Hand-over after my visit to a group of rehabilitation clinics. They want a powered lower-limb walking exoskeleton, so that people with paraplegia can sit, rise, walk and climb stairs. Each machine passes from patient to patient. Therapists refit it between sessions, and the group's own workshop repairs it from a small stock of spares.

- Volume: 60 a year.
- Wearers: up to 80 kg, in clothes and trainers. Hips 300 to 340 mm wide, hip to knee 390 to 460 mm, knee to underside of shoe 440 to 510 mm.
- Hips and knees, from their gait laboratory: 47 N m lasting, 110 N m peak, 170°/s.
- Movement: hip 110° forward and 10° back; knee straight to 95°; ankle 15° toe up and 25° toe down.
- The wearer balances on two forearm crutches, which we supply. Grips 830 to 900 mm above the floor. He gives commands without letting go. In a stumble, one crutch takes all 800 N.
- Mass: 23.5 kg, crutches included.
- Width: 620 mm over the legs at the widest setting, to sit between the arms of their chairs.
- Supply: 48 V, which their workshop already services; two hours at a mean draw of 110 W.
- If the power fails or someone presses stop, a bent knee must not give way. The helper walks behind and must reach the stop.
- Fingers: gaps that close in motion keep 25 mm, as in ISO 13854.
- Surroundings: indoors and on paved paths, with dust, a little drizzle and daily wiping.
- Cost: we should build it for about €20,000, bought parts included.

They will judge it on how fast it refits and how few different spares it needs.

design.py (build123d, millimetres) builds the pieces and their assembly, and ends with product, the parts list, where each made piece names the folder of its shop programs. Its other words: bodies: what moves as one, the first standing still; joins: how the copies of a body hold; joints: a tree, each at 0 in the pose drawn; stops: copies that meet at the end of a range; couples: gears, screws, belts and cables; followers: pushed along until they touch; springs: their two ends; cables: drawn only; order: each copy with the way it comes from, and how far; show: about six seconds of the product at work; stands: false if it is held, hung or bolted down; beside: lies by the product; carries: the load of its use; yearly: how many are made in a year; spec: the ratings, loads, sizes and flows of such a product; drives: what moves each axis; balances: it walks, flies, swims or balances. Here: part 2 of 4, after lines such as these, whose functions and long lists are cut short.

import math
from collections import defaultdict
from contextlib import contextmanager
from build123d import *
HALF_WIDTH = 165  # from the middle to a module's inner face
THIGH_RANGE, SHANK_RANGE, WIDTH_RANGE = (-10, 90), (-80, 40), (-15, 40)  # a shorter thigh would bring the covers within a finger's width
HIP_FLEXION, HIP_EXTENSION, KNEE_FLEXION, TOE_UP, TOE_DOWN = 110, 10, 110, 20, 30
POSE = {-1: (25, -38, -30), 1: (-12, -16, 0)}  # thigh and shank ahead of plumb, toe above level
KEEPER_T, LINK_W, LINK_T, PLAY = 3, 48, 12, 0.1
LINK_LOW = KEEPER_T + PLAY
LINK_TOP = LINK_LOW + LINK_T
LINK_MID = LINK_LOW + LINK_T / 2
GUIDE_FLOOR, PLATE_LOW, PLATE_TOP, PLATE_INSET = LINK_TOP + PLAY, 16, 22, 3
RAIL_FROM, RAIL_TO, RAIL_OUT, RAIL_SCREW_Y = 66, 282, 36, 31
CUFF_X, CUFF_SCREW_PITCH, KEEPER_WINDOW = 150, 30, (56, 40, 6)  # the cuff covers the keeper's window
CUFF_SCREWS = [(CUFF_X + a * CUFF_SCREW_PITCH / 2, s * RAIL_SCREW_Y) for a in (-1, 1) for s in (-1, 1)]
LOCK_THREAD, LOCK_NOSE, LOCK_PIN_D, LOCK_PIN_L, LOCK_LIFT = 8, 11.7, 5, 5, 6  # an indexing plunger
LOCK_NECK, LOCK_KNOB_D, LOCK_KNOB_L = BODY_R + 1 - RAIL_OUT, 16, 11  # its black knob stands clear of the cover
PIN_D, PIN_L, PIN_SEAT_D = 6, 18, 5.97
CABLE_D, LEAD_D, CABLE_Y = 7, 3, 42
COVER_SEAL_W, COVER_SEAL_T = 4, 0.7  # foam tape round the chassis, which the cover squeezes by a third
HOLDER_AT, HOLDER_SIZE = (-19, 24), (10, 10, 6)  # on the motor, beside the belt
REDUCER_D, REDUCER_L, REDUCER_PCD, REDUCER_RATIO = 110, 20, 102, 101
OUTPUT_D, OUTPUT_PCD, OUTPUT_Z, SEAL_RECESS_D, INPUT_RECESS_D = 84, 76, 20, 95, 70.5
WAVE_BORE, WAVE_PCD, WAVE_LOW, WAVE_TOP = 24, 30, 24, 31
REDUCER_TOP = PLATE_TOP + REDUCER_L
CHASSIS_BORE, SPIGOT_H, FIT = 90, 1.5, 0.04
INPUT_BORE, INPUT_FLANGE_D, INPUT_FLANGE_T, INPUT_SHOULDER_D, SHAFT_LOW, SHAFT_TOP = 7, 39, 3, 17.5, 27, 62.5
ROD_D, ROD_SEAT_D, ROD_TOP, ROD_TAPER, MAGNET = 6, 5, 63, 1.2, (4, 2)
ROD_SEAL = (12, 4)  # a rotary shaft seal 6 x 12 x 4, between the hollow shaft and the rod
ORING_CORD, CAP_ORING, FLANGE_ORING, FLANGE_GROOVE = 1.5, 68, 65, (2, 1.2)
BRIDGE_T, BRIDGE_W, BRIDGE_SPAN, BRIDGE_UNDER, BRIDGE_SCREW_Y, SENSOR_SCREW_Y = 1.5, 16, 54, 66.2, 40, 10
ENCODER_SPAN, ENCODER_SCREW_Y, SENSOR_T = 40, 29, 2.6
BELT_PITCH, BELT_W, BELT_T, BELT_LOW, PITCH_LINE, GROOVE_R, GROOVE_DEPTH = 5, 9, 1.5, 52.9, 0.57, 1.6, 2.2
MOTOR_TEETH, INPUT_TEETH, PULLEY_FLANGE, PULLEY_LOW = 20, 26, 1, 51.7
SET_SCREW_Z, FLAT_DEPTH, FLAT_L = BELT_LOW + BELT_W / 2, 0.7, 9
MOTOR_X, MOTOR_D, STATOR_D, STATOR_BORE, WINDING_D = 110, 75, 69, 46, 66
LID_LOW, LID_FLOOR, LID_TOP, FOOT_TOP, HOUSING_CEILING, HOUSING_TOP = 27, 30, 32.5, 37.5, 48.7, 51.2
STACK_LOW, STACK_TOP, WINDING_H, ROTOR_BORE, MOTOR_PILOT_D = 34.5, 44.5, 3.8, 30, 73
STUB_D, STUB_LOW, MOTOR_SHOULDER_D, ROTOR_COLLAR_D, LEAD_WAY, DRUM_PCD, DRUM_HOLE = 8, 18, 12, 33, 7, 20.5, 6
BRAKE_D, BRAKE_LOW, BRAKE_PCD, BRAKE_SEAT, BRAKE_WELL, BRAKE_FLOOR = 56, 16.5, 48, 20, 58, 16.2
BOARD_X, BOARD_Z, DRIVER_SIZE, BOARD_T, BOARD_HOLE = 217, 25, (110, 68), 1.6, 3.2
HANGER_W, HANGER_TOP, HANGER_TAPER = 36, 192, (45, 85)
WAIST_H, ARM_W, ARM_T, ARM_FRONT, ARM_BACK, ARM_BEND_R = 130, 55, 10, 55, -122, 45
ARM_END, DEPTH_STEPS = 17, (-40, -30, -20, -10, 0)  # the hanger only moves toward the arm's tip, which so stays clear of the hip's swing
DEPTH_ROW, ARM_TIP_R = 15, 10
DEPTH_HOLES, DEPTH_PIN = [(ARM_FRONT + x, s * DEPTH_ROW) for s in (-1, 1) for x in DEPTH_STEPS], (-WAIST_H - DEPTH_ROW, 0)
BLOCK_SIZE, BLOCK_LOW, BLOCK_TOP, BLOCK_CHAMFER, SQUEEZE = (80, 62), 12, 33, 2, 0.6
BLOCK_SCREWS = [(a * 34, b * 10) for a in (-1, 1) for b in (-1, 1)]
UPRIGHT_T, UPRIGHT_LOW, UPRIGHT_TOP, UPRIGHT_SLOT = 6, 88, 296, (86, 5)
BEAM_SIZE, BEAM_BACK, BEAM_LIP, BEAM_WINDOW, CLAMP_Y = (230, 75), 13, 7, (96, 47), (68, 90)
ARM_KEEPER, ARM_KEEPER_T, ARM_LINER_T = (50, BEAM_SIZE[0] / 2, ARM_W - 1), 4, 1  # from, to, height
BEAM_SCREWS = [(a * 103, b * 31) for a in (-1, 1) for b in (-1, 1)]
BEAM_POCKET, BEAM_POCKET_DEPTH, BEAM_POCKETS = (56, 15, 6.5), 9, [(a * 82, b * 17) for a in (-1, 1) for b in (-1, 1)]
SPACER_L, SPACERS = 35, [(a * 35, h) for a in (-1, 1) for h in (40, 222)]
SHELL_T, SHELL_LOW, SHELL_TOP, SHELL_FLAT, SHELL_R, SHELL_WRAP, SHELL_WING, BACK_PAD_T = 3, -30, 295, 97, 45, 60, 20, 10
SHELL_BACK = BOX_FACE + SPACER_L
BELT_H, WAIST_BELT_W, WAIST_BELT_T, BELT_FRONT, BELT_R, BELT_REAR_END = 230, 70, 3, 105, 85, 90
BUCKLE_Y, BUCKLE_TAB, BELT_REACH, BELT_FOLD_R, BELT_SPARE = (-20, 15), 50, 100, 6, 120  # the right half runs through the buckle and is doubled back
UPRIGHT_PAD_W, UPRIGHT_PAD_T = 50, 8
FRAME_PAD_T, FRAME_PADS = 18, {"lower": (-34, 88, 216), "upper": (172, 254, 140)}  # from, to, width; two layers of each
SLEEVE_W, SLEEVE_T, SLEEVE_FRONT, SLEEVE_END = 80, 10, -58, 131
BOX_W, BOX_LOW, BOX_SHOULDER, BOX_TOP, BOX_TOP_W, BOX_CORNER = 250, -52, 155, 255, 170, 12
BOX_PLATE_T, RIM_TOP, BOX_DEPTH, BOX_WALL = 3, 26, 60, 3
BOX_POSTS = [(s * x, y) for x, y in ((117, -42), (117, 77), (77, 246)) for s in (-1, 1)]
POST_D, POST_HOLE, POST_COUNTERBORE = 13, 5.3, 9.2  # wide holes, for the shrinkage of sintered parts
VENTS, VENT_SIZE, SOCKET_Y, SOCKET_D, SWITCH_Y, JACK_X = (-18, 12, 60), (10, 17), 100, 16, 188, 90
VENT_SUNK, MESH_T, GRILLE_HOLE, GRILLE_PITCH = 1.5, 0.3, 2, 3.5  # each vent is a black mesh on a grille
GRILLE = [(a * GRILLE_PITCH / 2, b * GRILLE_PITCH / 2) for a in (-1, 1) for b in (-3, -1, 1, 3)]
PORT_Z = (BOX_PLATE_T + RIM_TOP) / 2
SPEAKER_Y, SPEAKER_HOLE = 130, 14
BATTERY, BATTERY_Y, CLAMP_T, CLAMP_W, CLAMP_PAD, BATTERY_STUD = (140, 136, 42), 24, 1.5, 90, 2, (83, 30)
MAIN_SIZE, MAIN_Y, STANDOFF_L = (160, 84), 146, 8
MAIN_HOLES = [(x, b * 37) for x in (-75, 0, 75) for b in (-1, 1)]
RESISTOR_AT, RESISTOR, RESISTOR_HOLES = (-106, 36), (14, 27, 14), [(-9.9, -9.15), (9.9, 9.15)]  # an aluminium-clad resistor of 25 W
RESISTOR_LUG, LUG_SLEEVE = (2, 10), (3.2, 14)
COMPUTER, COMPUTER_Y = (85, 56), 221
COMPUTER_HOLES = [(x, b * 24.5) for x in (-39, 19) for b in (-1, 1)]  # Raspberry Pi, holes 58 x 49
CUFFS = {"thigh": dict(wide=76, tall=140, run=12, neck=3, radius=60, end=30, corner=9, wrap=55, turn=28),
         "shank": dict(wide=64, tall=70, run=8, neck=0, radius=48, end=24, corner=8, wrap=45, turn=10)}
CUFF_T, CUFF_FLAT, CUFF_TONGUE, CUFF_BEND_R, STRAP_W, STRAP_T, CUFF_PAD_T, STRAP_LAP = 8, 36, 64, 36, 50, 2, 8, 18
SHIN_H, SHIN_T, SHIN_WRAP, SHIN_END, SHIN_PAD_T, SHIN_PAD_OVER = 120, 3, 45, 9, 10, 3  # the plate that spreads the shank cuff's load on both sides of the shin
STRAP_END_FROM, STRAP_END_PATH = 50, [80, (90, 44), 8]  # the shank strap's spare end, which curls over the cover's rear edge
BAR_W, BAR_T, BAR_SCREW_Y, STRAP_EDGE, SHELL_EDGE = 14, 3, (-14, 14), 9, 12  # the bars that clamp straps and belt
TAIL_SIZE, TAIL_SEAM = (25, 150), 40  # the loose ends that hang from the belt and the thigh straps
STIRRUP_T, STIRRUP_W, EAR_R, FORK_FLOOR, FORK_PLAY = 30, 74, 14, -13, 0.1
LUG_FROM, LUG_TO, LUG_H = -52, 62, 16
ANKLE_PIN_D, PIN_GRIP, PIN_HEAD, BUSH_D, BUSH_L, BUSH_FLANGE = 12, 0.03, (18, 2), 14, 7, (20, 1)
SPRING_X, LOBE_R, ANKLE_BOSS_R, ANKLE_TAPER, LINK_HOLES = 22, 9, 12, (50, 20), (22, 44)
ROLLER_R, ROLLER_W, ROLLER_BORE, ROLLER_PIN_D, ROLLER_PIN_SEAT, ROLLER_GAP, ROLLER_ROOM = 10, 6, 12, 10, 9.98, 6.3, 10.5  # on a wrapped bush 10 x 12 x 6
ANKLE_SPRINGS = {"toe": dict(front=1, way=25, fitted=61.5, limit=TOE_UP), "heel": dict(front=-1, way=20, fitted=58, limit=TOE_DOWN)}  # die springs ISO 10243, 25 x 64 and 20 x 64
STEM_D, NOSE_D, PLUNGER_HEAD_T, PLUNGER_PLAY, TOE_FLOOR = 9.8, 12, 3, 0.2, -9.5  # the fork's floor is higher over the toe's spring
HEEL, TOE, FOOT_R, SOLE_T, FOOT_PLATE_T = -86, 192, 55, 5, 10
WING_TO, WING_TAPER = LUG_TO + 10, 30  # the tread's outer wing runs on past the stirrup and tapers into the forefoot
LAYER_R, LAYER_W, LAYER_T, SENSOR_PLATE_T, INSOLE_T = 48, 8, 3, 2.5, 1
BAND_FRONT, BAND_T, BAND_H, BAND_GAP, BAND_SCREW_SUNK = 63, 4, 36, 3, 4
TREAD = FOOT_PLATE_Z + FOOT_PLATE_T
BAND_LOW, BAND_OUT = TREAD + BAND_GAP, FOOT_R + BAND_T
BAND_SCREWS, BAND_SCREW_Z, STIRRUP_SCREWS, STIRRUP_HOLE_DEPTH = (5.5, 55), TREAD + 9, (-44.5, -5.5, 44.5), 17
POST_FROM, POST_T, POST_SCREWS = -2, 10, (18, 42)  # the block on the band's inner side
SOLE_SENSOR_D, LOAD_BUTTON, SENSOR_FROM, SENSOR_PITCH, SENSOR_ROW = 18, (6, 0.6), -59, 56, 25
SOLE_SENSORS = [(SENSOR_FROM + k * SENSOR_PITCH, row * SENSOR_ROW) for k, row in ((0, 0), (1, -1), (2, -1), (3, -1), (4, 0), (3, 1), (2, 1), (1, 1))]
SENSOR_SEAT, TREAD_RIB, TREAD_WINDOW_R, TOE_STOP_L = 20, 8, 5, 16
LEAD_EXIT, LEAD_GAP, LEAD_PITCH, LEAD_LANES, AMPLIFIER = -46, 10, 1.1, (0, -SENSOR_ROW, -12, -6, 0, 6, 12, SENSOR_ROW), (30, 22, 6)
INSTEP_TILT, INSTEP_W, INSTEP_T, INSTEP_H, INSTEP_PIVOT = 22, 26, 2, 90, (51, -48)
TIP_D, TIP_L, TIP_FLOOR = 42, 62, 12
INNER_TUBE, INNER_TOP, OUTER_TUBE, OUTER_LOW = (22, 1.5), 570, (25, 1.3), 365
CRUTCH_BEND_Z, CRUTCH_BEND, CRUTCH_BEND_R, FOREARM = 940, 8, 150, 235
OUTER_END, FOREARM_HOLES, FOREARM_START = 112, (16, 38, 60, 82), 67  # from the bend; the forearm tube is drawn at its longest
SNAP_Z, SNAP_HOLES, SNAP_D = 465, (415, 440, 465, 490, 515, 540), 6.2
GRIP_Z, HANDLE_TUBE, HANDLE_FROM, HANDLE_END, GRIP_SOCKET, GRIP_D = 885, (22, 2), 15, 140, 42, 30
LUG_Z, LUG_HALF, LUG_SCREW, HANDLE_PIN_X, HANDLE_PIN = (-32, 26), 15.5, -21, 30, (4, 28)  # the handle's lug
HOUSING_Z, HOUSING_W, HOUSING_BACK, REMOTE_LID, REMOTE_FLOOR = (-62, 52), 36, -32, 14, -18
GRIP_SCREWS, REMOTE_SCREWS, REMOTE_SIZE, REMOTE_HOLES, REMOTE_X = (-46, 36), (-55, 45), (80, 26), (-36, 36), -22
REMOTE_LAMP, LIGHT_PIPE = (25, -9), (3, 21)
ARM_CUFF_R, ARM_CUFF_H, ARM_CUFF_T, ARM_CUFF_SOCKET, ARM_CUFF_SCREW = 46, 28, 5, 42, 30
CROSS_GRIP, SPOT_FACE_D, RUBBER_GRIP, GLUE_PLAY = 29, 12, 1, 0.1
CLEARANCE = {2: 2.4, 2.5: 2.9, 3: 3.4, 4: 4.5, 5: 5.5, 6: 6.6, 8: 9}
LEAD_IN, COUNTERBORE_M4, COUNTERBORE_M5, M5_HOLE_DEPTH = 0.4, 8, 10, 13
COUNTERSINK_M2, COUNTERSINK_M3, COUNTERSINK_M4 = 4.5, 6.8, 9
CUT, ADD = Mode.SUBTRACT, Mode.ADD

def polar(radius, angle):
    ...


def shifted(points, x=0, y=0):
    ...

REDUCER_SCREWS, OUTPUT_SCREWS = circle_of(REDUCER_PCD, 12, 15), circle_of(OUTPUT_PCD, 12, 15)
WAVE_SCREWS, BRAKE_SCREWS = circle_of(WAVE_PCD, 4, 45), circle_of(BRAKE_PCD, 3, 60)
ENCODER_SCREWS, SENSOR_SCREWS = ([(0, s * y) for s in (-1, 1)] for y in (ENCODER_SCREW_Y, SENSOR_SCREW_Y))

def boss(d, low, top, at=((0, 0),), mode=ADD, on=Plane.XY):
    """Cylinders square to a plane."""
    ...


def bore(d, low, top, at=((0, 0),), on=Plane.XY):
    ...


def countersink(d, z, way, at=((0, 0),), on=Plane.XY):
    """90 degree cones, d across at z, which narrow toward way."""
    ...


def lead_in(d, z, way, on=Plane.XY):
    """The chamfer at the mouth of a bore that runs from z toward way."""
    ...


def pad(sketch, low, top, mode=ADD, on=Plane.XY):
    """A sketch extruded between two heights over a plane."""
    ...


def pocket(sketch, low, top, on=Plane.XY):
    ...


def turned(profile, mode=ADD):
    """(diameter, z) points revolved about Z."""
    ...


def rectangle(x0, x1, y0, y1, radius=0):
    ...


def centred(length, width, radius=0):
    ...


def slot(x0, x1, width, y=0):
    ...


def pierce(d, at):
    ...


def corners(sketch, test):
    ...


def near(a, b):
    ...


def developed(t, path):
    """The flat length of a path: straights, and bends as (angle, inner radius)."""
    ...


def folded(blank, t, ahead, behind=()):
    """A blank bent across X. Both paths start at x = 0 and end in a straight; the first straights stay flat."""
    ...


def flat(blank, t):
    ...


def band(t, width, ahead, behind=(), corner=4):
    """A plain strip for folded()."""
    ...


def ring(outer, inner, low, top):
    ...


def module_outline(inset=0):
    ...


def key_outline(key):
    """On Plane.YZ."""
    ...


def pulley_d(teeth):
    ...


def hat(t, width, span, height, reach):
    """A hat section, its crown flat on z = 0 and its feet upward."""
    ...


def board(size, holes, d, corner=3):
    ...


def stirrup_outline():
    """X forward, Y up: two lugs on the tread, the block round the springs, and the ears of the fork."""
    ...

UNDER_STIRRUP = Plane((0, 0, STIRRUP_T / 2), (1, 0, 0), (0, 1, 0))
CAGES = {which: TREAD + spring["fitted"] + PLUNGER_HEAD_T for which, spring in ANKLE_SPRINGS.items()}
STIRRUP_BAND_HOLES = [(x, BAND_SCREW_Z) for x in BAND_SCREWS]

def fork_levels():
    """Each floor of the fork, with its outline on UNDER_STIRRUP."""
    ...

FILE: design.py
def make_stirrup():
    """The same for both feet; the plungers and springs go in from below."""
    with BuildPart() as stirrup:
        pad(stirrup_outline(), 0, STIRRUP_T)
        for floor, gap in fork_levels():
            pocket(gap, floor, EAR_R, UNDER_STIRRUP)
        bore(BUSH_D, 0, STIRRUP_T)
        bore(CLEARANCE[5], 0, STIRRUP_T, STIRRUP_BAND_HOLES)
        for low in (0, STIRRUP_T - BAND_SCREW_SUNK):
            bore(COUNTERBORE_M5, low, low + BAND_SCREW_SUNK, STIRRUP_BAND_HOLES)
        for which, spring in ANKLE_SPRINGS.items():
            axis = [(spring["front"] * SPRING_X, 0)]
            bore(spring["way"], TREAD, CAGES[which], axis, UNDER_STIRRUP)
            bore(NOSE_D + PLUNGER_PLAY, CAGES[which], TOE_FLOOR, axis, UNDER_STIRRUP)
        bore(6, TREAD, TREAD + STIRRUP_HOLE_DEPTH, [(x, 0) for x in STIRRUP_SCREWS], UNDER_STIRRUP)
    return stirrup.part


def stroke(angle):
    """How far a roller presses its plunger down as the ankle turns toward it."""
    a = math.radians(max(angle, 0))
    return SPRING_X * math.sin(a) + ROLLER_R * (1 - math.cos(a))


STEM_END = TREAD + stroke(TOE_DOWN)  # the heel's plunger stops on the tread, and the toe's on a set screw


def plunger_profile(which):
    c, head, cage = LEAD_IN, ANKLE_SPRINGS[which]["way"] - PLUNGER_PLAY, CAGES[which]
    seat = cage - PLUNGER_HEAD_T
    return [(0, STEM_END), (STEM_D - 2 * c, STEM_END), (STEM_D, STEM_END + c), (STEM_D, seat), (head, seat), (head, cage), (NOSE_D, cage), (NOSE_D, -c), (NOSE_D - 2 * c, 0), (0, 0)]


def ankle_plunger(which):
    """Its head is caught in the stirrup when the foot is square, so that neither spring works against the other."""
    with BuildPart() as plunger:
        turned(plunger_profile(which))
    return plunger.part


def make_toe_plunger():
    return ankle_plunger("toe")


def make_heel_plunger():
    return ankle_plunger("heel")


def toe_up(side):
    return POSE[side][2] - POSE[side][1]


def ankle_pin_profile():
    d, c, head, groove = ANKLE_PIN_D, LEAD_IN, LINK_MID - STIRRUP_T / 2, LINK_MID + STIRRUP_T / 2 + FORK_PLAY  # groove for DIN 6799 10
    top, low = groove + 3.5, head - FORK_PLAY - PIN_HEAD[1]
    return [(0, top), (d - 2 * c, top), (d, top - c), (d, groove + 1.3), (10, groove + 1.3), (10, groove), (d, groove), (d, head - FORK_PLAY),
            (PIN_HEAD[0], head - FORK_PLAY), (PIN_HEAD[0], low + 1.2), (PIN_HEAD[0] - 2.4, low), (0, low)]


def make_ankle_pin():
    """Tight in the link; its flat head faces the wearer."""
    with BuildPart() as pin:
        turned(ankle_pin_profile())
    return pin.part


def band_block_blank():
    return rectangle(POST_FROM, LUG_TO, TREAD, TREAD + LUG_H, 2)


def make_band_block():
    """Holds the band's inner end on the tread."""
    with BuildPart() as post:
        pad(band_block_blank(), 0, POST_T)
        bore(CLEARANCE[5], 0, POST_T, [(x, BAND_SCREW_Z) for x in BAND_SCREWS])
        bore(5, TREAD, TREAD + LUG_H, [(x, 0) for x in POST_SCREWS], Plane((0, 0, POST_T / 2), (1, 0, 0), (0, 1, 0)))
    return post.part


def sole_outline(radius):
    return slot(HEEL + FOOT_R, TOE - FOOT_R, 2 * radius)


STIRRUP_Y, POST_Y = BAND_OUT + STIRRUP_T / 2, -BAND_OUT - POST_T / 2
TREAD_SCREWS, BLOCK_FEET, TOE_STOP = [(x, STIRRUP_Y) for x in STIRRUP_SCREWS], [(x, POST_Y) for x in POST_SCREWS], (SPRING_X, STIRRUP_Y)


def tread_outline(grow=0):
    """The left foot's, with wings under the stirrup and the block; turned over for the right."""
    back, front, edge = LUG_FROM - grow, WING_TO + grow, BAND_OUT + STIRRUP_T + grow
    root = front + (edge - FOOT_R - grow) / math.tan(math.radians(WING_TAPER))
    with BuildSketch() as outline:
        Polygon((back, 0), (root, 0), (root, FOOT_R + grow), (front, edge), (back, edge), align=None)
        fillet(corners(outline, lambda x, y: near(y, edge)), 3)
        add(sole_outline(FOOT_R + grow))
        add(rectangle(POST_FROM - grow, LUG_TO + grow, -BAND_OUT - POST_T - grow, 0, 3))
        fillet(corners(outline, lambda x, y: FOOT_R - 8 < abs(y) < FOOT_R + 2 and any(near(x, at) for at in (back, root, POST_FROM - grow, LUG_TO + grow))), 9)
    return outline.sketch


def tread_windows():
    """Within the foam rim. They leave a seat under each sensor, ribs under the leads, and a broad spine from the toe to the stirrup"""
    ribs = sorted((x, 0) for x, y in SOLE_SENSORS if y > 0)
    with BuildSketch() as windows:
        add(sole_outline(LAYER_R - LAYER_W))
        add(rectangle(ribs[0][0], TOE, SENSOR_ROW, FOOT_R), mode=CUT)
        for x, y in SOLE_SENSORS:
            outward = math.copysign(90, y) if y else 180 * (x < 0)
            add(Pos(x, y) * Rot(0, 0, outward) * slot(0, FOOT_R, SENSOR_SEAT), mode=CUT)
        with Locations(*ribs):
            Rectangle(TREAD_RIB, 2 * SENSOR_ROW, mode=CUT)
        offset(amount=-TREAD_WINDOW_R)
        offset(amount=TREAD_WINDOW_R)
    return windows.sketch


def foot_plate_blank():
    with BuildSketch() as blank:
        add(tread_outline())
        add(tread_windows(), mode=CUT)
    return blank.sketch


def make_foot_plate():
    """Carries the wearer on its toe at every step that rolls over the ankle's stop."""
    with BuildPart() as plate:
        pad(foot_plate_blank(), 0, FOOT_PLATE_T)
        bore(CLEARANCE[6], 0, FOOT_PLATE_T, TREAD_SCREWS)
        bore(CLEARANCE[5], 0, FOOT_PLATE_T, BLOCK_FEET)
        bore(8, 0, FOOT_PLATE_T, [TOE_STOP])
    return plate.part


def sole_blank():
    """The heads of the screws lie in its holes and notches."""
    with BuildSketch() as blank:
        add(tread_outline(1))
        pierce(12, [*TREAD_SCREWS, TOE_STOP])
        for x, y in BLOCK_FEET:
            add(Pos(x, y) * Rot(0, 0, -90) * slot(0, POST_T, 11), mode=CUT)
    return blank.sketch


def make_sole():
    return flat(sole_blank(), SOLE_T)


def sensor_layer_blank():
    """A rim of soft foam, which keeps the sensor plate in place and dirt out; the leads leave by its gap."""
    with BuildSketch() as blank:
        add(sole_outline(LAYER_R))
        add(sole_outline(LAYER_R - LAYER_W), mode=CUT)
        add(rectangle(LEAD_EXIT - LEAD_GAP / 2, LEAD_EXIT + LEAD_GAP / 2, 0, FOOT_R), mode=CUT)
    return blank.sketch


def make_sensor_layer():
    return flat(sensor_layer_blank(), LAYER_T)


def make_sensor_plate():
    """Floats on the eight sensors' buttons, which stand so close that the whole foot's load goes through them."""
    return flat(sole_outline(LAYER_R), SENSOR_PLATE_T)


def make_insole():
    return flat(sole_outline(LAYER_R), INSOLE_T)


BAND_HOLES = [(BAND_FRONT - x, z - BAND_LOW - BAND_H / 2) for x, z in (*[(x, BAND_SCREW_Z) for x in BAND_SCREWS], INSTEP_PIVOT)]


def heel_band_sheet():
    leg = BAND_FRONT - HEEL - FOOT_R
    return band(BAND_T, BAND_H, [leg, (180, FOOT_R), leg])


def make_heel_band():
    with BuildPart() as heel:
        add(folded(*heel_band_sheet()))
        bore(5, 0, 2 * BAND_OUT, BAND_HOLES)
    return heel.part


# ================================================================ Cuffs: X round the limb from the middle of the keeper, Z toward the wearer
def cuff_path(kind):
    c = CUFFS[kind]
    return [CUFF_FLAT, (45, CUFF_BEND_R), c["run"], (45, c["radius"]), c["end"]]


def reached(t, path):
    """The place at the end of a path."""
    place = Location()
    for step in path:
        if isinstance(step, tuple):
            height = t + step[1] if step[0] > 0 else -step[1]
            place = place * Pos(0, 0, height) * Rot(0, -step[0], 0) * Pos(0, 0, -height)
        else:
            place = place * Pos(step, 0, 0)
    return place


def cuff_shell_sheet(kind):
    c, path = CUFFS[kind], cuff_path(kind)
    with BuildSketch() as blank:
        add(rectangle(-CUFF_TONGUE, developed(CUFF_T, path[:3]), -c["wide"] / 2, c["wide"] / 2))
        fillet(corners(blank, lambda x, y: x < 0), 6)
        add(rectangle(developed(CUFF_T, path[:2]) + c["neck"], developed(CUFF_T, path), -c["tall"] / 2, c["tall"] / 2, c["corner"]))
    return blank.sketch, CUFF_T, path, [CUFF_TONGUE]


CUFF_HOLES = [(y, x - CUFF_X) for x, y in CUFF_SCREWS]
TONGUE_HOLES, END_HOLES = ([(x, y) for y in BAR_SCREW_Y] for x in (STRAP_EDGE - CUFF_TONGUE, -SHELL_EDGE))


def cuff_shell(kind):
    """Its screws are countersunk, and the straps' bars lie on the side away from the wearer."""
    with BuildPart() as shell:
        add(folded(*cuff_shell_sheet(kind)))
        bore(CLEARANCE[4], 0, CUFF_T, CUFF_HOLES)
        countersink(COUNTERSINK_M4, CUFF_T, -1, CUFF_HOLES)
        bore(4, 0, CUFF_T, TONGUE_HOLES)
        bore(4, 0, CUFF_T, END_HOLES, Plane(reached(CUFF_T, cuff_path(kind))))
    return shell.part


def thigh_pad_sheet():
    c = CUFFS["thigh"]
    return band(CUFF_PAD_T, c["tall"] - 4, [c["run"] - c["neck"] - 2, (45, c["radius"] - CUFF_PAD_T), c["end"] - 2], corner=c["corner"] - 2)


def shin_sheet(t, under, over):
    """Lies on what is under it in the shank's shell, and goes on past the shell's end round the inner side of the shin."""
    c = CUFFS["shank"]
    radius = c["radius"] - under - t
    return band(t, SHIN_H + 2 * over, [c["run"] - c["neck"] - 2 + over, (45, radius), c["end"], (SHIN_WRAP, radius), SHIN_END + over], corner=5 + over)


def shin_plate_sheet():
    return shin_sheet(SHIN_T, 0, 0)


def shank_pad_sheet():
    """Stands out over every edge of the shin plate."""
    return shin_sheet(SHIN_PAD_T, SHIN_T, SHIN_PAD_OVER)


def strap_end_sheet():
    return band(STRAP_T, STRAP_W, STRAP_END_PATH, corner=3)


def side_pad_blank():
    return rectangle(-CUFF_TONGUE, CUFF_FLAT, -CUFFS["thigh"]["wide"] / 2, CUFFS["thigh"]["wide"] / 2, 6)


def make_cuff_side_pad():
    return flat(side_pad_blank(), CUFF_PAD_T)


def strap_bar_blank():
    with BuildSketch() as blank:
        add(centred(BAR_W, STRAP_W, 3))
        pierce(CLEARANCE[4], [(0, y) for y in BAR_SCREW_Y])
    return blank.sketch


def make_strap_bar():
    """Grips a strap over its whole width."""
    return flat(strap_bar_blank(), BAR_T)


def make_strap_tail():
    return flat(centred(*TAIL_SIZE, 3), STRAP_T)


def clamped(sheet, x=STRAP_EDGE):
    with BuildSketch() as blank:
        add(sheet[0])
        pierce(CLEARANCE[4], [(x, y) for y in BAR_SCREW_Y])
    return blank.sketch, *sheet[1:]


def long_strap_sheet(kind):
    """From the outside of the shell's end round the limb, under the short strap."""
    c, end = CUFFS[kind], reached(CUFF_T, cuff_path(kind)).position
    across = end.X + CUFF_TONGUE + c["turn"] - STRAP_T - 2 * c["wrap"]
    return clamped(band(STRAP_T, STRAP_W, [SHELL_EDGE + STRAP_EDGE, (90, c["wrap"]), across, (90, c["wrap"]), 2 * STRAP_LAP], corner=3))


def short_strap_sheet(kind):
    """Closes on the long strap by hook and loop, over a quarter of the limb."""
    c, end = CUFFS[kind], reached(CUFF_T, cuff_path(kind)).position
    return clamped(band(STRAP_T, STRAP_W, [2 * STRAP_EDGE, (90, c["turn"]), end.Z - c["turn"], (90, c["wrap"] + STRAP_T), STRAP_LAP / 2], corner=3))


def make_thigh_shell():
    return cuff_shell("thigh")


def make_shank_shell():
    return cuff_shell("shank")


def make_thigh_pad():
    return folded(*thigh_pad_sheet())


def make_shin_plate():
    return folded(*shin_plate_sheet())


def make_shank_pad():
    return folded(*shank_pad_sheet())


def make_strap_end():
    return folded(*strap_end_sheet())


def make_thigh_strap():
    return folded(*long_strap_sheet("thigh"))


def make_shank_strap():
    return folded(*long_strap_sheet("shank"))


def make_thigh_tab():
    return folded(*short_strap_sheet("thigh"))


def make_shank_tab():
    return folded(*short_strap_sheet("shank"))


# ================================================================ Waist
def make_waist_block():
    """Clamps the pelvis arm across the hanger."""
    with BuildPart() as block:
        pad(centred(*BLOCK_SIZE, 4), BLOCK_LOW, BLOCK_TOP)
        chamfer(block.edges().group_by(Axis.Z)[-1], BLOCK_CHAMFER)
        pocket(centred(2 * BLOCK_SIZE[0], HANGER_W + PLAY), BLOCK_LOW, LINK_TOP + SQUEEZE)
        pocket(centred(ARM_W + 3 * PLAY, 2 * BLOCK_SIZE[1]), BLOCK_LOW, LINK_TOP + ARM_T)
        bore(5, LINK_TOP, LINK_TOP + M5_HOLE_DEPTH, BLOCK_SCREWS)
    return block.part


BELT_SCREWS = [(y - BELT_H, 0) for y in BAR_SCREW_Y]


def upright_blank():
    with BuildSketch() as blank:
        add(rectangle(-UPRIGHT_TOP, -UPRIGHT_LOW, -HANGER_W / 2, HANGER_W / 2, 6))
        pierce(CLEARANCE[5], shifted(BLOCK_SCREWS, -WAIST_H))
        for y in (-HANGER_W / 4, HANGER_W / 4):
            add(slot(12 - UPRIGHT_TOP, 12 - UPRIGHT_TOP + UPRIGHT_SLOT[0], UPRIGHT_SLOT[1], y), mode=CUT)
    return blank.sketch


def make_upright():
    with BuildPart() as upright:
        pad(upright_blank(), 0, UPRIGHT_T)
        bore(4, 0, UPRIGHT_T, BELT_SCREWS)
    return upright.part


def upright_pad_blank():
    """The block screws' heads lie deep in its holes."""
    with BuildSketch() as blank:
        add(rectangle(-BELT_H - WAIST_BELT_W / 2, 4 - UPRIGHT_LOW, -UPRIGHT_PAD_W / 2, UPRIGHT_PAD_W / 2, 8))
        pierce(11, shifted(BLOCK_SCREWS, -WAIST_H))
    return blank.sketch


def make_upright_pad():
    return flat(upright_pad_blank(), UPRIGHT_PAD_T)


ARM_INSIDE = HALF_WIDTH + LINK_TOP


def pelvis_arm_sheet():
    path = [ARM_FRONT - ARM_BACK - ARM_BEND_R, (90, ARM_BEND_R), ARM_INSIDE - ARM_BEND_R - ARM_END]
    blank, t, _, _ = band(ARM_T, ARM_W, path, corner=5)
    middle = developed(t, path) + ARM_END
    with BuildSketch() as sketch:
        add(blank)
        add(rectangle(0, 2 * middle, -ARM_W / 2, ARM_W / 2, ARM_TIP_R), mode=Mode.INTERSECT)
        add(slot(middle - CLAMP_Y[1] + WIDTH_RANGE[0] + 0.4, middle - CLAMP_Y[0] + WIDTH_RANGE[1] - 0.4, CLEARANCE[8]), mode=CUT)
    return sketch.sketch, t, path, ()


def make_pelvis_arm():
    with BuildPart() as arm:
        add(folded(*pelvis_arm_sheet()))
        bore(PIN_D + 0.2, 0, ARM_T, DEPTH_HOLES)
    return arm.part


def arm_keeper_blank():
    """X from the middle of the back; turned round for the other side."""
    start, end, height = ARM_KEEPER
    with BuildSketch() as blank:
        add(rectangle(start, end, -height / 2, height / 2, 4))
        pierce(CLEARANCE[8], [(y, 0) for y in CLAMP_Y])
    return blank.sketch


def make_arm_keeper():
    return flat(arm_keeper_blank(), ARM_KEEPER_T)


def make_arm_liner():
    return flat(arm_keeper_blank(), ARM_LINER_T)


def arm_sleeve_sheet():
    path = [SLEEVE_FRONT - ARM_BACK - ARM_BEND_R, (90, ARM_BEND_R + ARM_T), ARM_INSIDE - ARM_BEND_R - SLEEVE_END]
    with BuildSketch() as blank:
        add(rectangle(0, developed(SLEEVE_T, path), -SLEEVE_W / 2, SLEEVE_W / 2))
        fillet(corners(blank, lambda x, y: not near(x, 0)), 4)
        fillet(corners(blank, lambda x, y: near(x, 0)), 10)
    return blank.sketch, SLEEVE_T, path, ()


def make_arm_sleeve():
    return folded(*arm_sleeve_sheet())


def beam_pockets():
    return Sketch() + [Pos(x, y) * centred(*BEAM_POCKET) for x, y in BEAM_POCKETS]


def make_rear_beam():
    with BuildPart() as beam:
        pad(centred(*BEAM_SIZE, 5), 0, BEAM_BACK + BEAM_LIP)
        pocket(centred(2 * BEAM_SIZE[0], ARM_W + 3 * PLAY), BEAM_BACK, BEAM_BACK + BEAM_LIP)
        pocket(centred(*BEAM_WINDOW, 8), 0, BEAM_BACK)
        pocket(beam_pockets(), 0, BEAM_POCKET_DEPTH)
        bore(8, 0, BEAM_BACK, [(s * y, 0) for s in (-1, 1) for y in CLAMP_Y])
        bore(5, 0, M5_HOLE_DEPTH, BEAM_SCREWS)
    return beam.part


def back_sheet(t, radius, inset, screw_hole):
    """X across the back, Y up from the hip axis; the large holes reach the clamp screws."""
    path = [SHELL_FLAT, (SHELL_WRAP, radius), SHELL_WING - inset]
    with BuildSketch() as blank:
        add(rectangle(-developed(t, path), developed(t, path), SHELL_LOW + inset, SHELL_TOP - inset, 16 - inset))
        pierce(screw_hole, SPACERS)
        pierce(11, [(s * y, WAIST_H) for s in (-1, 1) for y in CLAMP_Y])
    return blank.sketch, t, path, path


def back_shell_sheet():
    return back_sheet(SHELL_T, SHELL_R, 0, CLEARANCE[4])


def back_pad_sheet():
    return back_sheet(BACK_PAD_T, SHELL_R - BACK_PAD_T, 2, 11)


def make_back_shell():
    return folded(*back_shell_sheet())


def make_back_pad():
    return folded(*back_pad_sheet())


def frame_pad_blank(which):
    """Firm foam, which fills the gap and passes the trunk's load from the back shell to the box plate."""
    low, top, width = FRAME_PADS[which]
    with BuildSketch() as blank:
        add(rectangle(-width / 2, width / 2, low, top, 12))
        pierce(14, [(x, y) for x, y in SPACERS if low < y < top])
    return blank.sketch


def make_lower_frame_pad():
    return flat(frame_pad_blank("lower"), FRAME_PAD_T)


def make_upper_frame_pad():
    return flat(frame_pad_blank("upper"), FRAME_PAD_T)


def waist_belt_sheet(side):
    """From the upright back behind the shell, and forward round the belly: the left half to its buckle, the right through it."""
    straight = HALF_WIDTH + LINK_LOW - BELT_R
    end = [straight - BUCKLE_Y[0]] if side > 0 else [straight + BELT_REACH, (-180, BELT_FOLD_R), BELT_SPARE]
    ahead = [BELT_FRONT + WAIST_BELT_T * (side < 0) - BELT_R, (90, BELT_R), *end]
    behind = [-SHELL_BACK - 50, (90, 50), HALF_WIDTH + LINK_LOW - 50 - BELT_REAR_END]
    return clamped(band(WAIST_BELT_T, WAIST_BELT_W, ahead, behind, 10), 0)


def make_right_belt():
    return folded(*waist_belt_sheet(-1))


def make_left_belt():
    return folded(*waist_belt_sheet(1))


# ================================================================ Back box
def box_outline(inset=0):
    edge = [(BOX_W / 2, BOX_LOW), (BOX_W / 2, BOX_SHOULDER), (BOX_TOP_W / 2, BOX_TOP)]
    with BuildSketch() as outline:
        Polygon(*edge, *[(-x, y) for x, y in reversed(edge)], align=None)
        fillet(outline.vertices(), BOX_CORNER)
        if inset:
            offset(amount=-inset)
    return outline.sketch


BATTERY_STUDS = [(a * BATTERY_STUD[0], BATTERY_Y + b * BATTERY_STUD[1]) for a in (-1, 1) for b in (-1, 1)]
STANDOFFS = shifted(MAIN_HOLES, 0, MAIN_Y) + shifted(COMPUTER_HOLES, 0, COMPUTER_Y)


def box_plate_blank():
    with BuildSketch() as blank:
        add(box_outline())
        pierce(POST_HOLE, BOX_POSTS)
        pierce(CLEARANCE[5], shifted(BEAM_SCREWS, 0, WAIST_H))
        pierce(10, [(s * y, WAIST_H) for s in (-1, 1) for y in CLAMP_Y])
    return blank.sketch


def make_box_plate():
    with BuildPart() as plate:
        pad(box_plate_blank(), 0, BOX_PLATE_T)
        bore(4, 0, BOX_PLATE_T, BATTERY_STUDS + SPACERS)
        bore(4.2, 0, BOX_PLATE_T, STANDOFFS)
        bore(3, 0, BOX_PLATE_T, shifted(RESISTOR_HOLES, *RESISTOR_AT))
    return plate.part


def port(side, y):
    """A place on the outside of the rim, Z outward and X along the wall."""
    slope = math.atan2((BOX_W - BOX_TOP_W) / 2, BOX_TOP - BOX_SHOULDER) * (y > BOX_SHOULDER)
    x = BOX_W / 2 - (y - BOX_SHOULDER) * math.tan(slope)
    return Plane((side * x, y, PORT_Z), (-math.sin(slope), side * math.cos(slope), 0), (side * math.cos(slope), math.sin(slope), 0))


JACK_PORT = Plane((JACK_X, BOX_LOW, PORT_Z), (1, 0, 0), (0, -1, 0))

def make_box_rim():
    with BuildPart() as rim:
        pad(box_outline() - box_outline(BOX_WALL), BOX_PLATE_T, RIM_TOP)
        boss(POST_D, BOX_PLATE_T, RIM_TOP, BOX_POSTS)
        bore(5, BOX_PLATE_T, RIM_TOP, BOX_POSTS)
        for s in (-1, 1):
            for y in VENTS:
                pocket(centred(*VENT_SIZE, 2), -VENT_SUNK, 0, port(s, y))
                bore(GRILLE_HOLE, -BOX_WALL, 0, GRILLE, port(s, y))
            bore(SOCKET_D + 0.3, -BOX_WALL, 0, on=port(s, SOCKET_Y))
        pocket(centred(19.3, 13), -BOX_WALL, 0, port(1, SWITCH_Y))  # rocker switch 19 x 13
        bore(16.3, -BOX_WALL, 0, on=port(-1, SWITCH_Y))  # stop button of 16
        bore(8.3, -BOX_WALL, 0, on=JACK_PORT)
    return rim.part


def make_box_lid():
    with BuildPart() as lid:
        pad(box_outline(), RIM_TOP, BOX_DEPTH)
        fillet(lid.edges().group_by(Axis.Z)[-1], 3)
        pocket(box_outline(BOX_WALL), RIM_TOP, BOX_DEPTH - BOX_WALL)
        boss(POST_D, RIM_TOP, BOX_DEPTH - BOX_WALL, BOX_POSTS)
        for y in (BATTERY_Y - BATTERY[1] / 2 - 1.5, BATTERY_Y + BATTERY[1] / 2 + 1.5):  # ribs, which also keep the battery in place
            pad(rectangle(-BOX_W / 2 + 1, BOX_W / 2 - 1, y - 1, y + 1), BATTERY[2] - 4, BOX_DEPTH - BOX_WALL)
        bore(POST_HOLE, RIM_TOP, BOX_DEPTH, BOX_POSTS)
        bore(POST_COUNTERBORE, RIM_TOP + 5, BOX_DEPTH, BOX_POSTS)
        bore(SPEAKER_HOLE, BOX_DEPTH - BOX_WALL, BOX_DEPTH, [(0, SPEAKER_Y)])
    return lid.part


def battery_clamp_sheet():
    blank, t, path, _ = hat(CLAMP_T, CLAMP_W, BATTERY[0] + 1, BATTERY[2] + 2 * CLAMP_PAD, BATTERY_STUD[0] + 7)
    with BuildSketch() as sketch:
        add(blank)
        pierce(CLEARANCE[4], [(a * (developed(t, path) - 7), b * BATTERY_STUD[1]) for a in (-1, 1) for b in (-1, 1)])
    return sketch.sketch, t, path, path


def make_battery_clamp():
    return folded(*battery_clamp_sheet())


def make_main_board():
    return board(MAIN_SIZE, MAIN_HOLES, BOARD_HOLE)


# ================================================================ Crutch
def make_inner_tube():
    with BuildPart() as tube:
        add(ring(INNER_TUBE[0], INNER_TUBE[0] - 2 * INNER_TUBE[1], TIP_FLOOR, INNER_TOP))
        bore(SNAP_D, -20, 20, [(0, SNAP_Z)], Plane.XZ)
    return tube.part


PAST_BEND = Pos(-CRUTCH_BEND_R, 0, CRUTCH_BEND_Z) * Rot(0, -CRUTCH_BEND, 0) * Pos(CRUTCH_BEND_R, 0, 0)
OUTER_TOP, FOREARM_TOP = PAST_BEND * Pos(0, 0, OUTER_END), PAST_BEND * Pos(0, 0, FOREARM)
WIRE_HOLE = 5


def make_outer_tube():
    d, wall = OUTER_TUBE
    with BuildPart() as tube:
        with BuildLine(Plane.XZ) as path:
            Line((0, OUTER_LOW), (0, CRUTCH_BEND_Z))
            bend = CenterArc((-CRUTCH_BEND_R, CRUTCH_BEND_Z), CRUTCH_BEND_R, 0, CRUTCH_BEND)
            Line(bend @ 1, (OUTER_TOP.position.X, OUTER_TOP.position.Z))
        with BuildSketch(Plane.XY.offset(OUTER_LOW)):
            Circle(d / 2)
            Circle(d / 2 - wall, mode=CUT)
        sweep(path=path.line)
        bore(SNAP_D, -d, d, [(0, z) for z in SNAP_HOLES], Plane.XZ)
        bore(CLEARANCE[4], -d, d, [(0, GRIP_Z + z) for z in (*GRIP_SCREWS, LUG_SCREW)], Plane.XZ)
        bore(WIRE_HOLE, -d, d, [(0, GRIP_Z)], Plane.YZ)
        bore(SNAP_D, -d, d, [(0, z) for z in FOREARM_HOLES], Plane(PAST_BEND * Plane.XZ.location))
    return tube.part


def make_forearm_tube():
    """Slides in the outer tube's top, which sets the cuff 243 to 309 above the grip."""
    d, wall = INNER_TUBE
    with BuildPart() as tube:
        add(ring(d, d - 2 * wall, FOREARM_START, FOREARM))
        bore(SNAP_D, -d, d, [(0, FOREARM_HOLES[-1])], Plane.XZ)
        bore(CLEARANCE[4], -d, d, [(0, FOREARM - ARM_CUFF_SCREW)], Plane.XZ)
    return tube.part


def lug_outline():
    """X ahead, Y up the tube; a gusset stands under the handle's socket."""
    low, top = LUG_Z
    with BuildSketch() as outline:
        Polygon((-LUG_HALF, low), (LUG_HALF, low), (GRIP_SOCKET, -GRIP_D / 2), (GRIP_SOCKET, GRIP_D / 2), (LUG_HALF, GRIP_D / 2), (LUG_HALF, top), (-LUG_HALF, top), align=None)
        fillet(corners(outline, lambda x, y: near(x, LUG_HALF) and near(y, GRIP_D / 2)), 6.5)
        fillet(corners(outline, lambda x, y: near(x, GRIP_SOCKET)), 2)
    return outline.sketch


def make_handle_lug():
    """Carries the handle on the tube, metal to metal."""
    tube, handle = OUTER_TUBE[0] + GLUE_PLAY, HANDLE_TUBE[0] + GLUE_PLAY
    with BuildPart() as lug:
        pad(lug_outline(), -CROSS_GRIP / 2, CROSS_GRIP / 2)
        bore(tube, -LUG_Z[1], -LUG_Z[0], on=Plane.XZ)
        lead_in(tube, -LUG_Z[1], 1, Plane.XZ)
        bore(handle, HANDLE_FROM, GRIP_SOCKET, on=Plane.YZ)
        lead_in(handle, GRIP_SOCKET, -1, Plane.YZ)
        bore(WIRE_HOLE, -LUG_HALF, HANDLE_FROM, on=Plane.YZ)
        bore(CLEARANCE[4], -CROSS_GRIP, CROSS_GRIP, [(0, LUG_SCREW)])
        bore(HANDLE_PIN[0], -CROSS_GRIP, CROSS_GRIP, [(HANDLE_PIN_X, 0)])
    return lug.part


def collar_profile():
    seat = OUTER_TUBE[0] + GLUE_PLAY
    return [(INNER_TUBE[0] + 0.2, -8), (27, -8), (29, -7), (29, 12), (seat + 1, 12), (seat, 11.5), (seat, 0), (INNER_TUBE[0] + 0.2, 0)]


def make_crutch_collar():
    with BuildPart() as collar:
        turned(collar_profile())
    return collar.part


def remote_face(inset):
    """The remote's outline on Plane.YZ."""
    return rectangle(inset - HOUSING_W / 2, HOUSING_W / 2 - inset, HOUSING_Z[0] + inset, HOUSING_Z[1] - inset, 5 - inset)


REMOTE_MID, REMOTE_HOLE, REMOTE_WIRE_HOLE = sum(HOUSING_Z) / 2, 2.4, 3


def make_grip_housing():
    """About the grip: a sleeve on the tube with a window for the handle's lug, and the remote's tray behind."""
    low, top = LUG_Z[0] - 0.3, LUG_Z[1] + 0.3
    with BuildPart() as housing:
        pad(remote_face(0), HOUSING_BACK, 0, on=Plane.YZ)
        boss(HOUSING_W - 1, *HOUSING_Z)
        bore(OUTER_TUBE[0] + 0.3, *HOUSING_Z)
        pocket(rectangle(-LUG_HALF - 0.3, HOUSING_W, -CROSS_GRIP / 2 - 0.3, CROSS_GRIP / 2 + 0.3), low, top)
        pocket(rectangle(7, HOUSING_W, -HOUSING_W, HOUSING_W), low, top)
        pocket(remote_face(2.5), HOUSING_BACK, REMOTE_FLOOR, Plane.YZ)
        boss(9, HOUSING_BACK, REMOTE_FLOOR, [(0, z) for z in REMOTE_SCREWS], on=Plane.YZ)
        boss(6, REMOTE_X, REMOTE_FLOOR, [(0, REMOTE_MID + z) for z in REMOTE_HOLES], on=Plane.YZ)
        bore(2.3, HOUSING_BACK, HOUSING_BACK + 10, [(0, z) for z in REMOTE_SCREWS], Plane.YZ)
        bore(1.7, REMOTE_X, REMOTE_X + 5.4, [(0, REMOTE_MID + z) for z in REMOTE_HOLES], Plane.YZ)
        bore(WIRE_HOLE, REMOTE_FLOOR, 0, on=Plane.YZ)
        bore(CLEARANCE[4], -HOUSING_W, HOUSING_W, [(0, z) for z in GRIP_SCREWS], Plane.XZ)
        for s in (-1, 1):
            bore(SPOT_FACE_D, s * CROSS_GRIP / 2, s * HOUSING_W, [(0, z) for z in (*GRIP_SCREWS, LUG_SCREW)], Plane.XZ)
    return housing.part


def make_remote_lid():
    back = HOUSING_BACK - REMOTE_LID
    with BuildPart() as lid:
        pad(remote_face(0), back, HOUSING_BACK, on=Plane.YZ)
        fillet(lid.edges().group_by(Axis.X)[0], 3)
        pocket(remote_face(2.5), back + 2.5, HOUSING_BACK, Plane.YZ)
        boss(10, back + 2, HOUSING_BACK, [(0, z) for z in REMOTE_SCREWS], on=Plane.YZ)
        bore(3.3, back, HOUSING_BACK, [(0, z) for z in REMOTE_SCREWS], Plane.YZ)
        bore(6.4, back, HOUSING_BACK - 2, [(0, z) for z in REMOTE_SCREWS], Plane.YZ)
        bore(LIGHT_PIPE[0] + 0.2, back, HOUSING_BACK, [(REMOTE_LAMP[1], REMOTE_MID + REMOTE_LAMP[0])], Plane.YZ)
    return lid.part


def make_remote_board():
    with BuildPart() as laminate:
        add(board(REMOTE_SIZE, [(x, 0) for x in REMOTE_HOLES], REMOTE_HOLE, 2))
        bore(REMOTE_WIRE_HOLE, 0, BOARD_T, [(-REMOTE_MID, 0)])
    return laminate.part


def make_handle_tube():
    d, wall = HANDLE_TUBE
    with BuildPart() as tube:
        add(ring(d, d - 2 * wall, HANDLE_FROM, HANDLE_END))
        bore(HANDLE_PIN[0] + 0.2, -d, d, [(0, HANDLE_PIN_X)], Plane.YZ)
    return tube.part


def make_forearm_cuff():
    """About the top of the tube; the band is open ahead."""
    ahead, outer = OUTER_TUBE[0] / 2 + ARM_CUFF_T + ARM_CUFF_R - 1, ARM_CUFF_R + ARM_CUFF_T
    with BuildPart() as cuff:
        boss(GRIP_D + 3, -ARM_CUFF_SOCKET, ARM_CUFF_H - 8)
        fillet(cuff.edges().group_by(Axis.Z)[-1], 8)
        boss(2 * outer, -8, ARM_CUFF_H - 8, [(ahead, 0)])
        bore(2 * ARM_CUFF_R, -8, ARM_CUFF_H, [(ahead, 0)])
        pocket(rectangle(ahead, ahead + 2 * outer, -14, 14), -8, ARM_CUFF_H)
        bore(INNER_TUBE[0] + 0.3, -ARM_CUFF_SOCKET, 0)
        bore(CLEARANCE[4], -GRIP_D, GRIP_D, [(0, -ARM_CUFF_SCREW)], Plane.XZ)
        for s in (-1, 1):
            bore(SPOT_FACE_D, s * CROSS_GRIP / 2, s * GRIP_D, [(0, -ARM_CUFF_SCREW)], Plane.XZ)
    return cuff.part


# ================================================================ Bought parts
HEADS = {"ISO4762": {3: (5.5, 3, 2.5), 4: (7, 4, 3)}, "ISO7045": {2: (4, 1.6, 1.5), 2.5: (5, 2.1, 2)},
         "ISO7380": {3: (5.7, 1.65, 2), 4: (7.6, 2.2, 2.5), 5: (9.5, 2.75, 3), 6: (10.5, 3.3, 4), 8: (14, 4.4, 5)},
         "ISO10642": {2: (4.48, 1.24, 1.3), 3: (6.7, 1.86, 2), 4: (8.96, 2.48, 2.5)}, "ISO4026": {3: (3, 0, 1.5), 8: (8, 0, 4)}, "TAPPING": {2.2: (4.2, 1.8, 1.5), 2.9: (5.5, 2.4, 2)}}


def screw(name):
    standard, size = name.split()
    d, length = map(float, size.lstrip("M").split("x"))
    across, high, key = HEADS[standard][d]
    head = {"ISO4762": [(d, 0), (across, 0), (across, 0.9 * high), (0.9 * across, high), (0, high)], "ISO10642": [(d, -high), (across, 0), (0, 0)], "ISO4026": [(d, 0), (0, 0)]}.get(
        standard, [(d, 0), (across, 0), (across, 0.25 * high), (0.8 * across, 0.68 * high), (0.5 * across, high), (0, high)])
    with BuildPart() as piece:
        turned([(0, -length), (0.76 * d, -length), (d, 0.12 * d - length), *head])
        with BuildSketch(Plane.XY.offset(head[-1][1])):
            RegularPolygon(key / 2, 6, major_radius=False)
        extrude(amount=-0.45 * d, mode=CUT)
    return piece.part


def revolved(profile):
    with BuildPart() as piece:
        turned(profile)
    return piece.part


def block(length, width, height, corner=1):
    return flat(centred(length, width, corner), height)


def hexagon(flats, thread, height):
    with BuildPart() as piece:
        with BuildSketch():
            RegularPolygon(flats / 2, 6, major_radius=False)
            Circle(thread / 2, mode=CUT)
        extrude(amount=height)
    return piece.part


def dowel(d, length, edge=None):
    c = edge or d / 10
    return revolved([(0, 0), (d - 2 * c, 0), (d, c), (d, length - c), (d - 2 * c, length), (0, length)])


def parallel_key(d, key):
    with BuildPart() as piece:
        pad(key_outline(key), d / 2 - key[1], d / 2 - key[1] + key[0], on=Plane.YZ)
    return piece.part


def lock_body():
    """Its hexagon seats on z = 0."""
    with BuildPart() as piece:
        add(hexagon(10, LOCK_PIN_D, 5))
        boss(LOCK_THREAD, -LOCK_NOSE, LOCK_NECK)
        bore(LOCK_PIN_D + FIT, -LOCK_NOSE, LOCK_NECK)
    return piece.part


def lock_pin():
    tip, top = -LOCK_NOSE - LOCK_PIN_L, LOCK_NECK + LOCK_KNOB_L
    return revolved([(0, tip), (LOCK_PIN_D - 1, tip), (LOCK_PIN_D, tip + 0.5), (LOCK_PIN_D, LOCK_NECK), (10, LOCK_NECK), (10, top - 7), (LOCK_KNOB_D, top - 4), (LOCK_KNOB_D, top - 1),
                     (LOCK_KNOB_D - 4, top), (0, top)])


def flanged_bush():
    d, t = BUSH_FLANGE
    return revolved([(ANKLE_PIN_D + FIT, -t), (d, -t), (d, 0), (BUSH_D, 0), (BUSH_D, BUSH_L - t - FORK_PLAY), (ANKLE_PIN_D + FIT, BUSH_L - t - FORK_PLAY)])


def die_spring(which, pressed=0):
    spring = ANKLE_SPRINGS[which]
    return ring(spring["way"] - 0.5, spring["way"] / 2 + 0.3, 0, spring["fitted"] - pressed)


def force_sensor():
    d, high = LOAD_BUTTON
    return revolved([(0, 0), (SOLE_SENSOR_D, 0), (SOLE_SENSOR_D, LAYER_T - high), (d, LAYER_T - high), (d, LAYER_T), (0, LAYER_T)])


def belt_buckle():
    """X along the belt, Z from the back of the left half outward: a frame, and a lever whose cam bites the right half."""
    start, end = BUCKLE_Y
    with BuildPart() as piece:
        pad(rectangle(start, end, -WAIST_BELT_W / 2 - 3, WAIST_BELT_W / 2 + 3, 2), -2, 12)
        pocket(centred(WAIST_BELT_W, WAIST_BELT_W + 2), 0, 9)
        pad(rectangle(start + 4, start + 10, -WAIST_BELT_W / 2, WAIST_BELT_W / 2), 2 * WAIST_BELT_T - 0.5, 9)
    return piece.part


def buckle_tab():
    with BuildPart() as piece:
        pad(rectangle(BUCKLE_Y[1], BUCKLE_Y[1] + BUCKLE_TAB, -WAIST_BELT_W / 2, WAIST_BELT_W / 2), -STRAP_T, 0)
    return piece.part


def brake_resistor():
    width, length, height = RESISTOR
    with BuildPart() as piece:
        add(block(*RESISTOR))
        for x, y in RESISTOR_HOLES:
            pad(rectangle(0, math.copysign(width, x), y - 4, y + 4), 0, 2)
        bore(3.2, 0, 2, RESISTOR_HOLES)
        boss(RESISTOR_LUG[0], -length / 2 - RESISTOR_LUG[1], length / 2 + RESISTOR_LUG[1], [(0, height / 2)], on=Plane.XZ)
    return piece.part


def inner_ring(size):
    return ring(size[0] + 0.32 * (size[1] - size[0]), size[0], 0, size[2])


def outer_ring(size):
    return ring(size[1], size[0] + 0.32 * (size[1] - size[0]) + 0.1, 0, size[2])


def flexspline():
    """With the cross-roller bearing's outer ring and its lip seal."""
    with BuildPart() as piece:
        turned([(REDUCER_D, PLATE_TOP), (REDUCER_D, REDUCER_TOP), (INPUT_RECESS_D, REDUCER_TOP), (INPUT_RECESS_D, 37.5), (61.8, 37.5), (61.8, WAVE_LOW), (63.2, WAVE_LOW), (63.2, 36.9),
                (OUTPUT_D + 0.1, 36.9), (OUTPUT_D + 0.1, PLATE_TOP + 2), (SEAL_RECESS_D, PLATE_TOP + 2), (SEAL_RECESS_D, PLATE_TOP)])
        bore(CLEARANCE[4], PLATE_TOP, REDUCER_TOP, REDUCER_SCREWS)
    return piece.part


def circular_spline():
    """With the cross-roller bearing's inner ring."""
    with BuildPart() as piece:
        add(ring(OUTPUT_D, 63.4, OUTPUT_Z, 36.8))
        bore(4, OUTPUT_Z, OUTPUT_Z + 8, OUTPUT_SCREWS)
    return piece.part


def wave_generator():
    with BuildPart() as piece:
        add(ring(61.7, WAVE_BORE, WAVE_LOW, WAVE_TOP))
        bore(3, WAVE_LOW, WAVE_TOP, WAVE_SCREWS)
    return piece.part


def stator():
    low, top = STACK_LOW - WINDING_H, STACK_TOP + WINDING_H
    return revolved([(STATOR_BORE + 2, low), (WINDING_D, low), (WINDING_D, STACK_LOW), (STATOR_D, STACK_LOW), (STATOR_D, STACK_TOP), (WINDING_D, STACK_TOP), (WINDING_D, top),
                     (STATOR_BORE + 2, top), (STATOR_BORE + 2, STACK_TOP), (STATOR_BORE, STACK_TOP), (STATOR_BORE, STACK_LOW), (STATOR_BORE + 2, STACK_LOW)])


def brake_body():
    with BuildPart() as piece:
        add(ring(BRAKE_D, 15, BRAKE_LOW, LID_LOW))
        bore(39, LID_LOW - 3.6, LID_LOW - 1.4)
        bore(CLEARANCE[3], BRAKE_LOW, LID_LOW, BRAKE_SCREWS)
        bore(6, BRAKE_LOW, BRAKE_SEAT, BRAKE_SCREWS)
    return piece.part


def brake_disc():
    with BuildPart() as piece:
        boss(14, STUB_LOW + 0.5, LID_LOW - 0.7)
        boss(38, LID_LOW - 3.5, LID_LOW - 1.5)
        bore(STUB_D, STUB_LOW, LID_LOW)
        pad(rectangle(STUB_D / 2 - FLAT_DEPTH + 0.02, STUB_D / 2 + 1, -3, 3), STUB_LOW + 0.5, LID_LOW - 0.7)
    return piece.part


def belt():
    def loop(grow):
        big, small = pulley_d(INPUT_TEETH) / 2 + grow, pulley_d(MOTOR_TEETH) / 2 + grow
        angle = math.degrees(math.acos((big - small) / MOTOR_X))
        (x0, y0), (x1, y1) = polar(big, angle), polar(small, angle)
        with BuildSketch() as outline:
            with BuildLine():
                ThreePointArc((x0, y0), (-big, 0), (x0, -y0))
                Line((x0, -y0), (MOTOR_X + x1, -y1))
                ThreePointArc((MOTOR_X + x1, -y1), (MOTOR_X + small, 0), (MOTOR_X + x1, y1))
                Line((MOTOR_X + x1, y1), (x0, y0))
            make_face()
        return outline.sketch
    return flat(loop(BELT_T) - loop(0.02), BELT_W)


def split_ring(outer, inner, t, gap):
    with BuildPart() as piece:
        add(ring(outer, inner, 0, t))
        pocket(rectangle(0, outer, -gap / 2, gap / 2), 0, t)
    return piece.part


def o_ring(inside):
    with BuildPart() as piece:
        Torus((inside + ORING_CORD) / 2, ORING_CORD / 2)
    return piece.part


def rod_seal():
    """Its open side faces the grease, and its lip is drawn into the rod."""
    d, width = ROD_SEAL
    return revolved([(d, 0), (d, width), (INPUT_BORE, width), (ROD_D - 0.3, 1), (ROD_D + 0.4, 0.4), (ROD_D + 2, 0.4), (ROD_D + 2, width - 1.2), (d - 2, width - 1.2), (d - 2, 0)])


def cover_seal():
    return flat(module_outline(PLATE_INSET - COVER_SEAL_T) - module_outline(PLATE_INSET), COVER_SEAL_W)


def joint_sensor():
    with BuildPart() as piece:
        add(block(BRIDGE_W, 26, SENSOR_T, 2))
        bore(2, 0, SENSOR_T, SENSOR_SCREWS)
    return piece.part


def p_clip(d):
    """Its tab lies under a keeper screw, and its loop along X beside the keeper."""
    reach = CABLE_Y - RAIL_SCREW_Y
    with BuildPart() as piece:
        pad(rectangle(-5, 5, -5, reach), -1, 0)
        boss(d + 2, -5, 5, [(reach, d / 2)], on=Plane.YZ)
        bore(d + 0.1, -5, 5, [(reach, d / 2)], Plane.YZ)
        bore(CLEARANCE[4], -1, 0)
    return piece.part


def lead_holder():
    with BuildPart() as piece:
        add(block(*HOLDER_SIZE))
        bore(2.1, -HOLDER_SIZE[0], HOLDER_SIZE[0], [(0, HOLDER_SIZE[2] / 2)], Plane.YZ)
        pocket(centred(2 * HOLDER_SIZE[0], 1.2), HOLDER_SIZE[2] / 2, HOLDER_SIZE[2])
    return piece.part


def instep_strap():
    path = [BAND_OUT - 40, (90, 40), INSTEP_H - 40 + INSTEP_W / 2]
    blank, t, _, _ = band(INSTEP_T, INSTEP_W, path, path, 10)
    with BuildSketch() as sketch:
        add(blank)
        pierce(CLEARANCE[5], [(s * (developed(t, path) - INSTEP_W / 2), 0) for s in (-1, 1)])
    return folded(sketch.sketch, t, path, path)


def instep_buckle():
    """In the strap's coordinates: a base and a framed lever."""
    side = Plane((BAND_OUT + INSTEP_T, 0, 0), (0, 0, 1), (1, 0, 0))
    with BuildPart() as piece:
        pad(rectangle(44, 74, -14, 14, 5), 0, 6, on=side)
        pad(rectangle(6, 56, -17, 17, 7) - rectangle(12, 42, -11, 11, 4), 5, 10, on=side)
    return piece.part


def battery():
    return block(*BATTERY, 6)


def computer():
    with BuildPart() as piece:
        add(board(COMPUTER, COMPUTER_HOLES, 2.7))
        pad(rectangle(24, COMPUTER[0] / 2, -26, 26), BOARD_T, 16)
        pad(rectangle(-22, -6, -8, 8), BOARD_T, 8)
        pad(rectangle(-35, 15, -27, -22), BOARD_T, 10)
    return piece.part


def rocker_switch():
    with BuildPart() as piece:
        pad(centred(19, 12.7), -11, 0)
        pad(centred(7.8, 4.8), -17, -11)
        pad(centred(21, 15, 1), 0, 2)
        pad(centred(16.6, 10, 1), 2, 4.5)
    return piece.part


def stop_button():
    return revolved([(0, -28), (15, -28), (15, -12), (16, -12), (16, 0), (22, 0), (22, 4), (14, 4), (14, 11), (29, 11), (29, 16), (22, 20), (0, 21)])


def leg_socket():
    return revolved([(0, -14), (12, -14), (12, -9), (SOCKET_D, -9), (SOCKET_D, 0), (19, 0), (19, 2), (15, 2), (15, 8), (12, 8), (12, 1), (0, 1)])


def leg_plug():
    return revolved([(0, 1), (12, 1), (12, 8), (15, 8), (15, 3), (18, 3), (18, 16), (15, 17), (15, 30), (9, 40), (0, 40)])


def charge_socket():
    return revolved([(0, -13), (6.5, -13), (6.5, -8), (8, -8), (8, 0), (10, 0), (10, 2), (5.6, 2), (5.6, -6), (0, -6)])


def crutch_tip():
    with BuildPart() as piece:
        turned([(0, 0), (TIP_D, 0), (TIP_D, 14), (32, 34), (29, TIP_L), (INNER_TUBE[0] - RUBBER_GRIP, TIP_L), (INNER_TUBE[0] - RUBBER_GRIP, TIP_FLOOR), (0, TIP_FLOOR)])
        fillet(piece.edges().group_by(Axis.Z)[0], 3)
    return piece.part
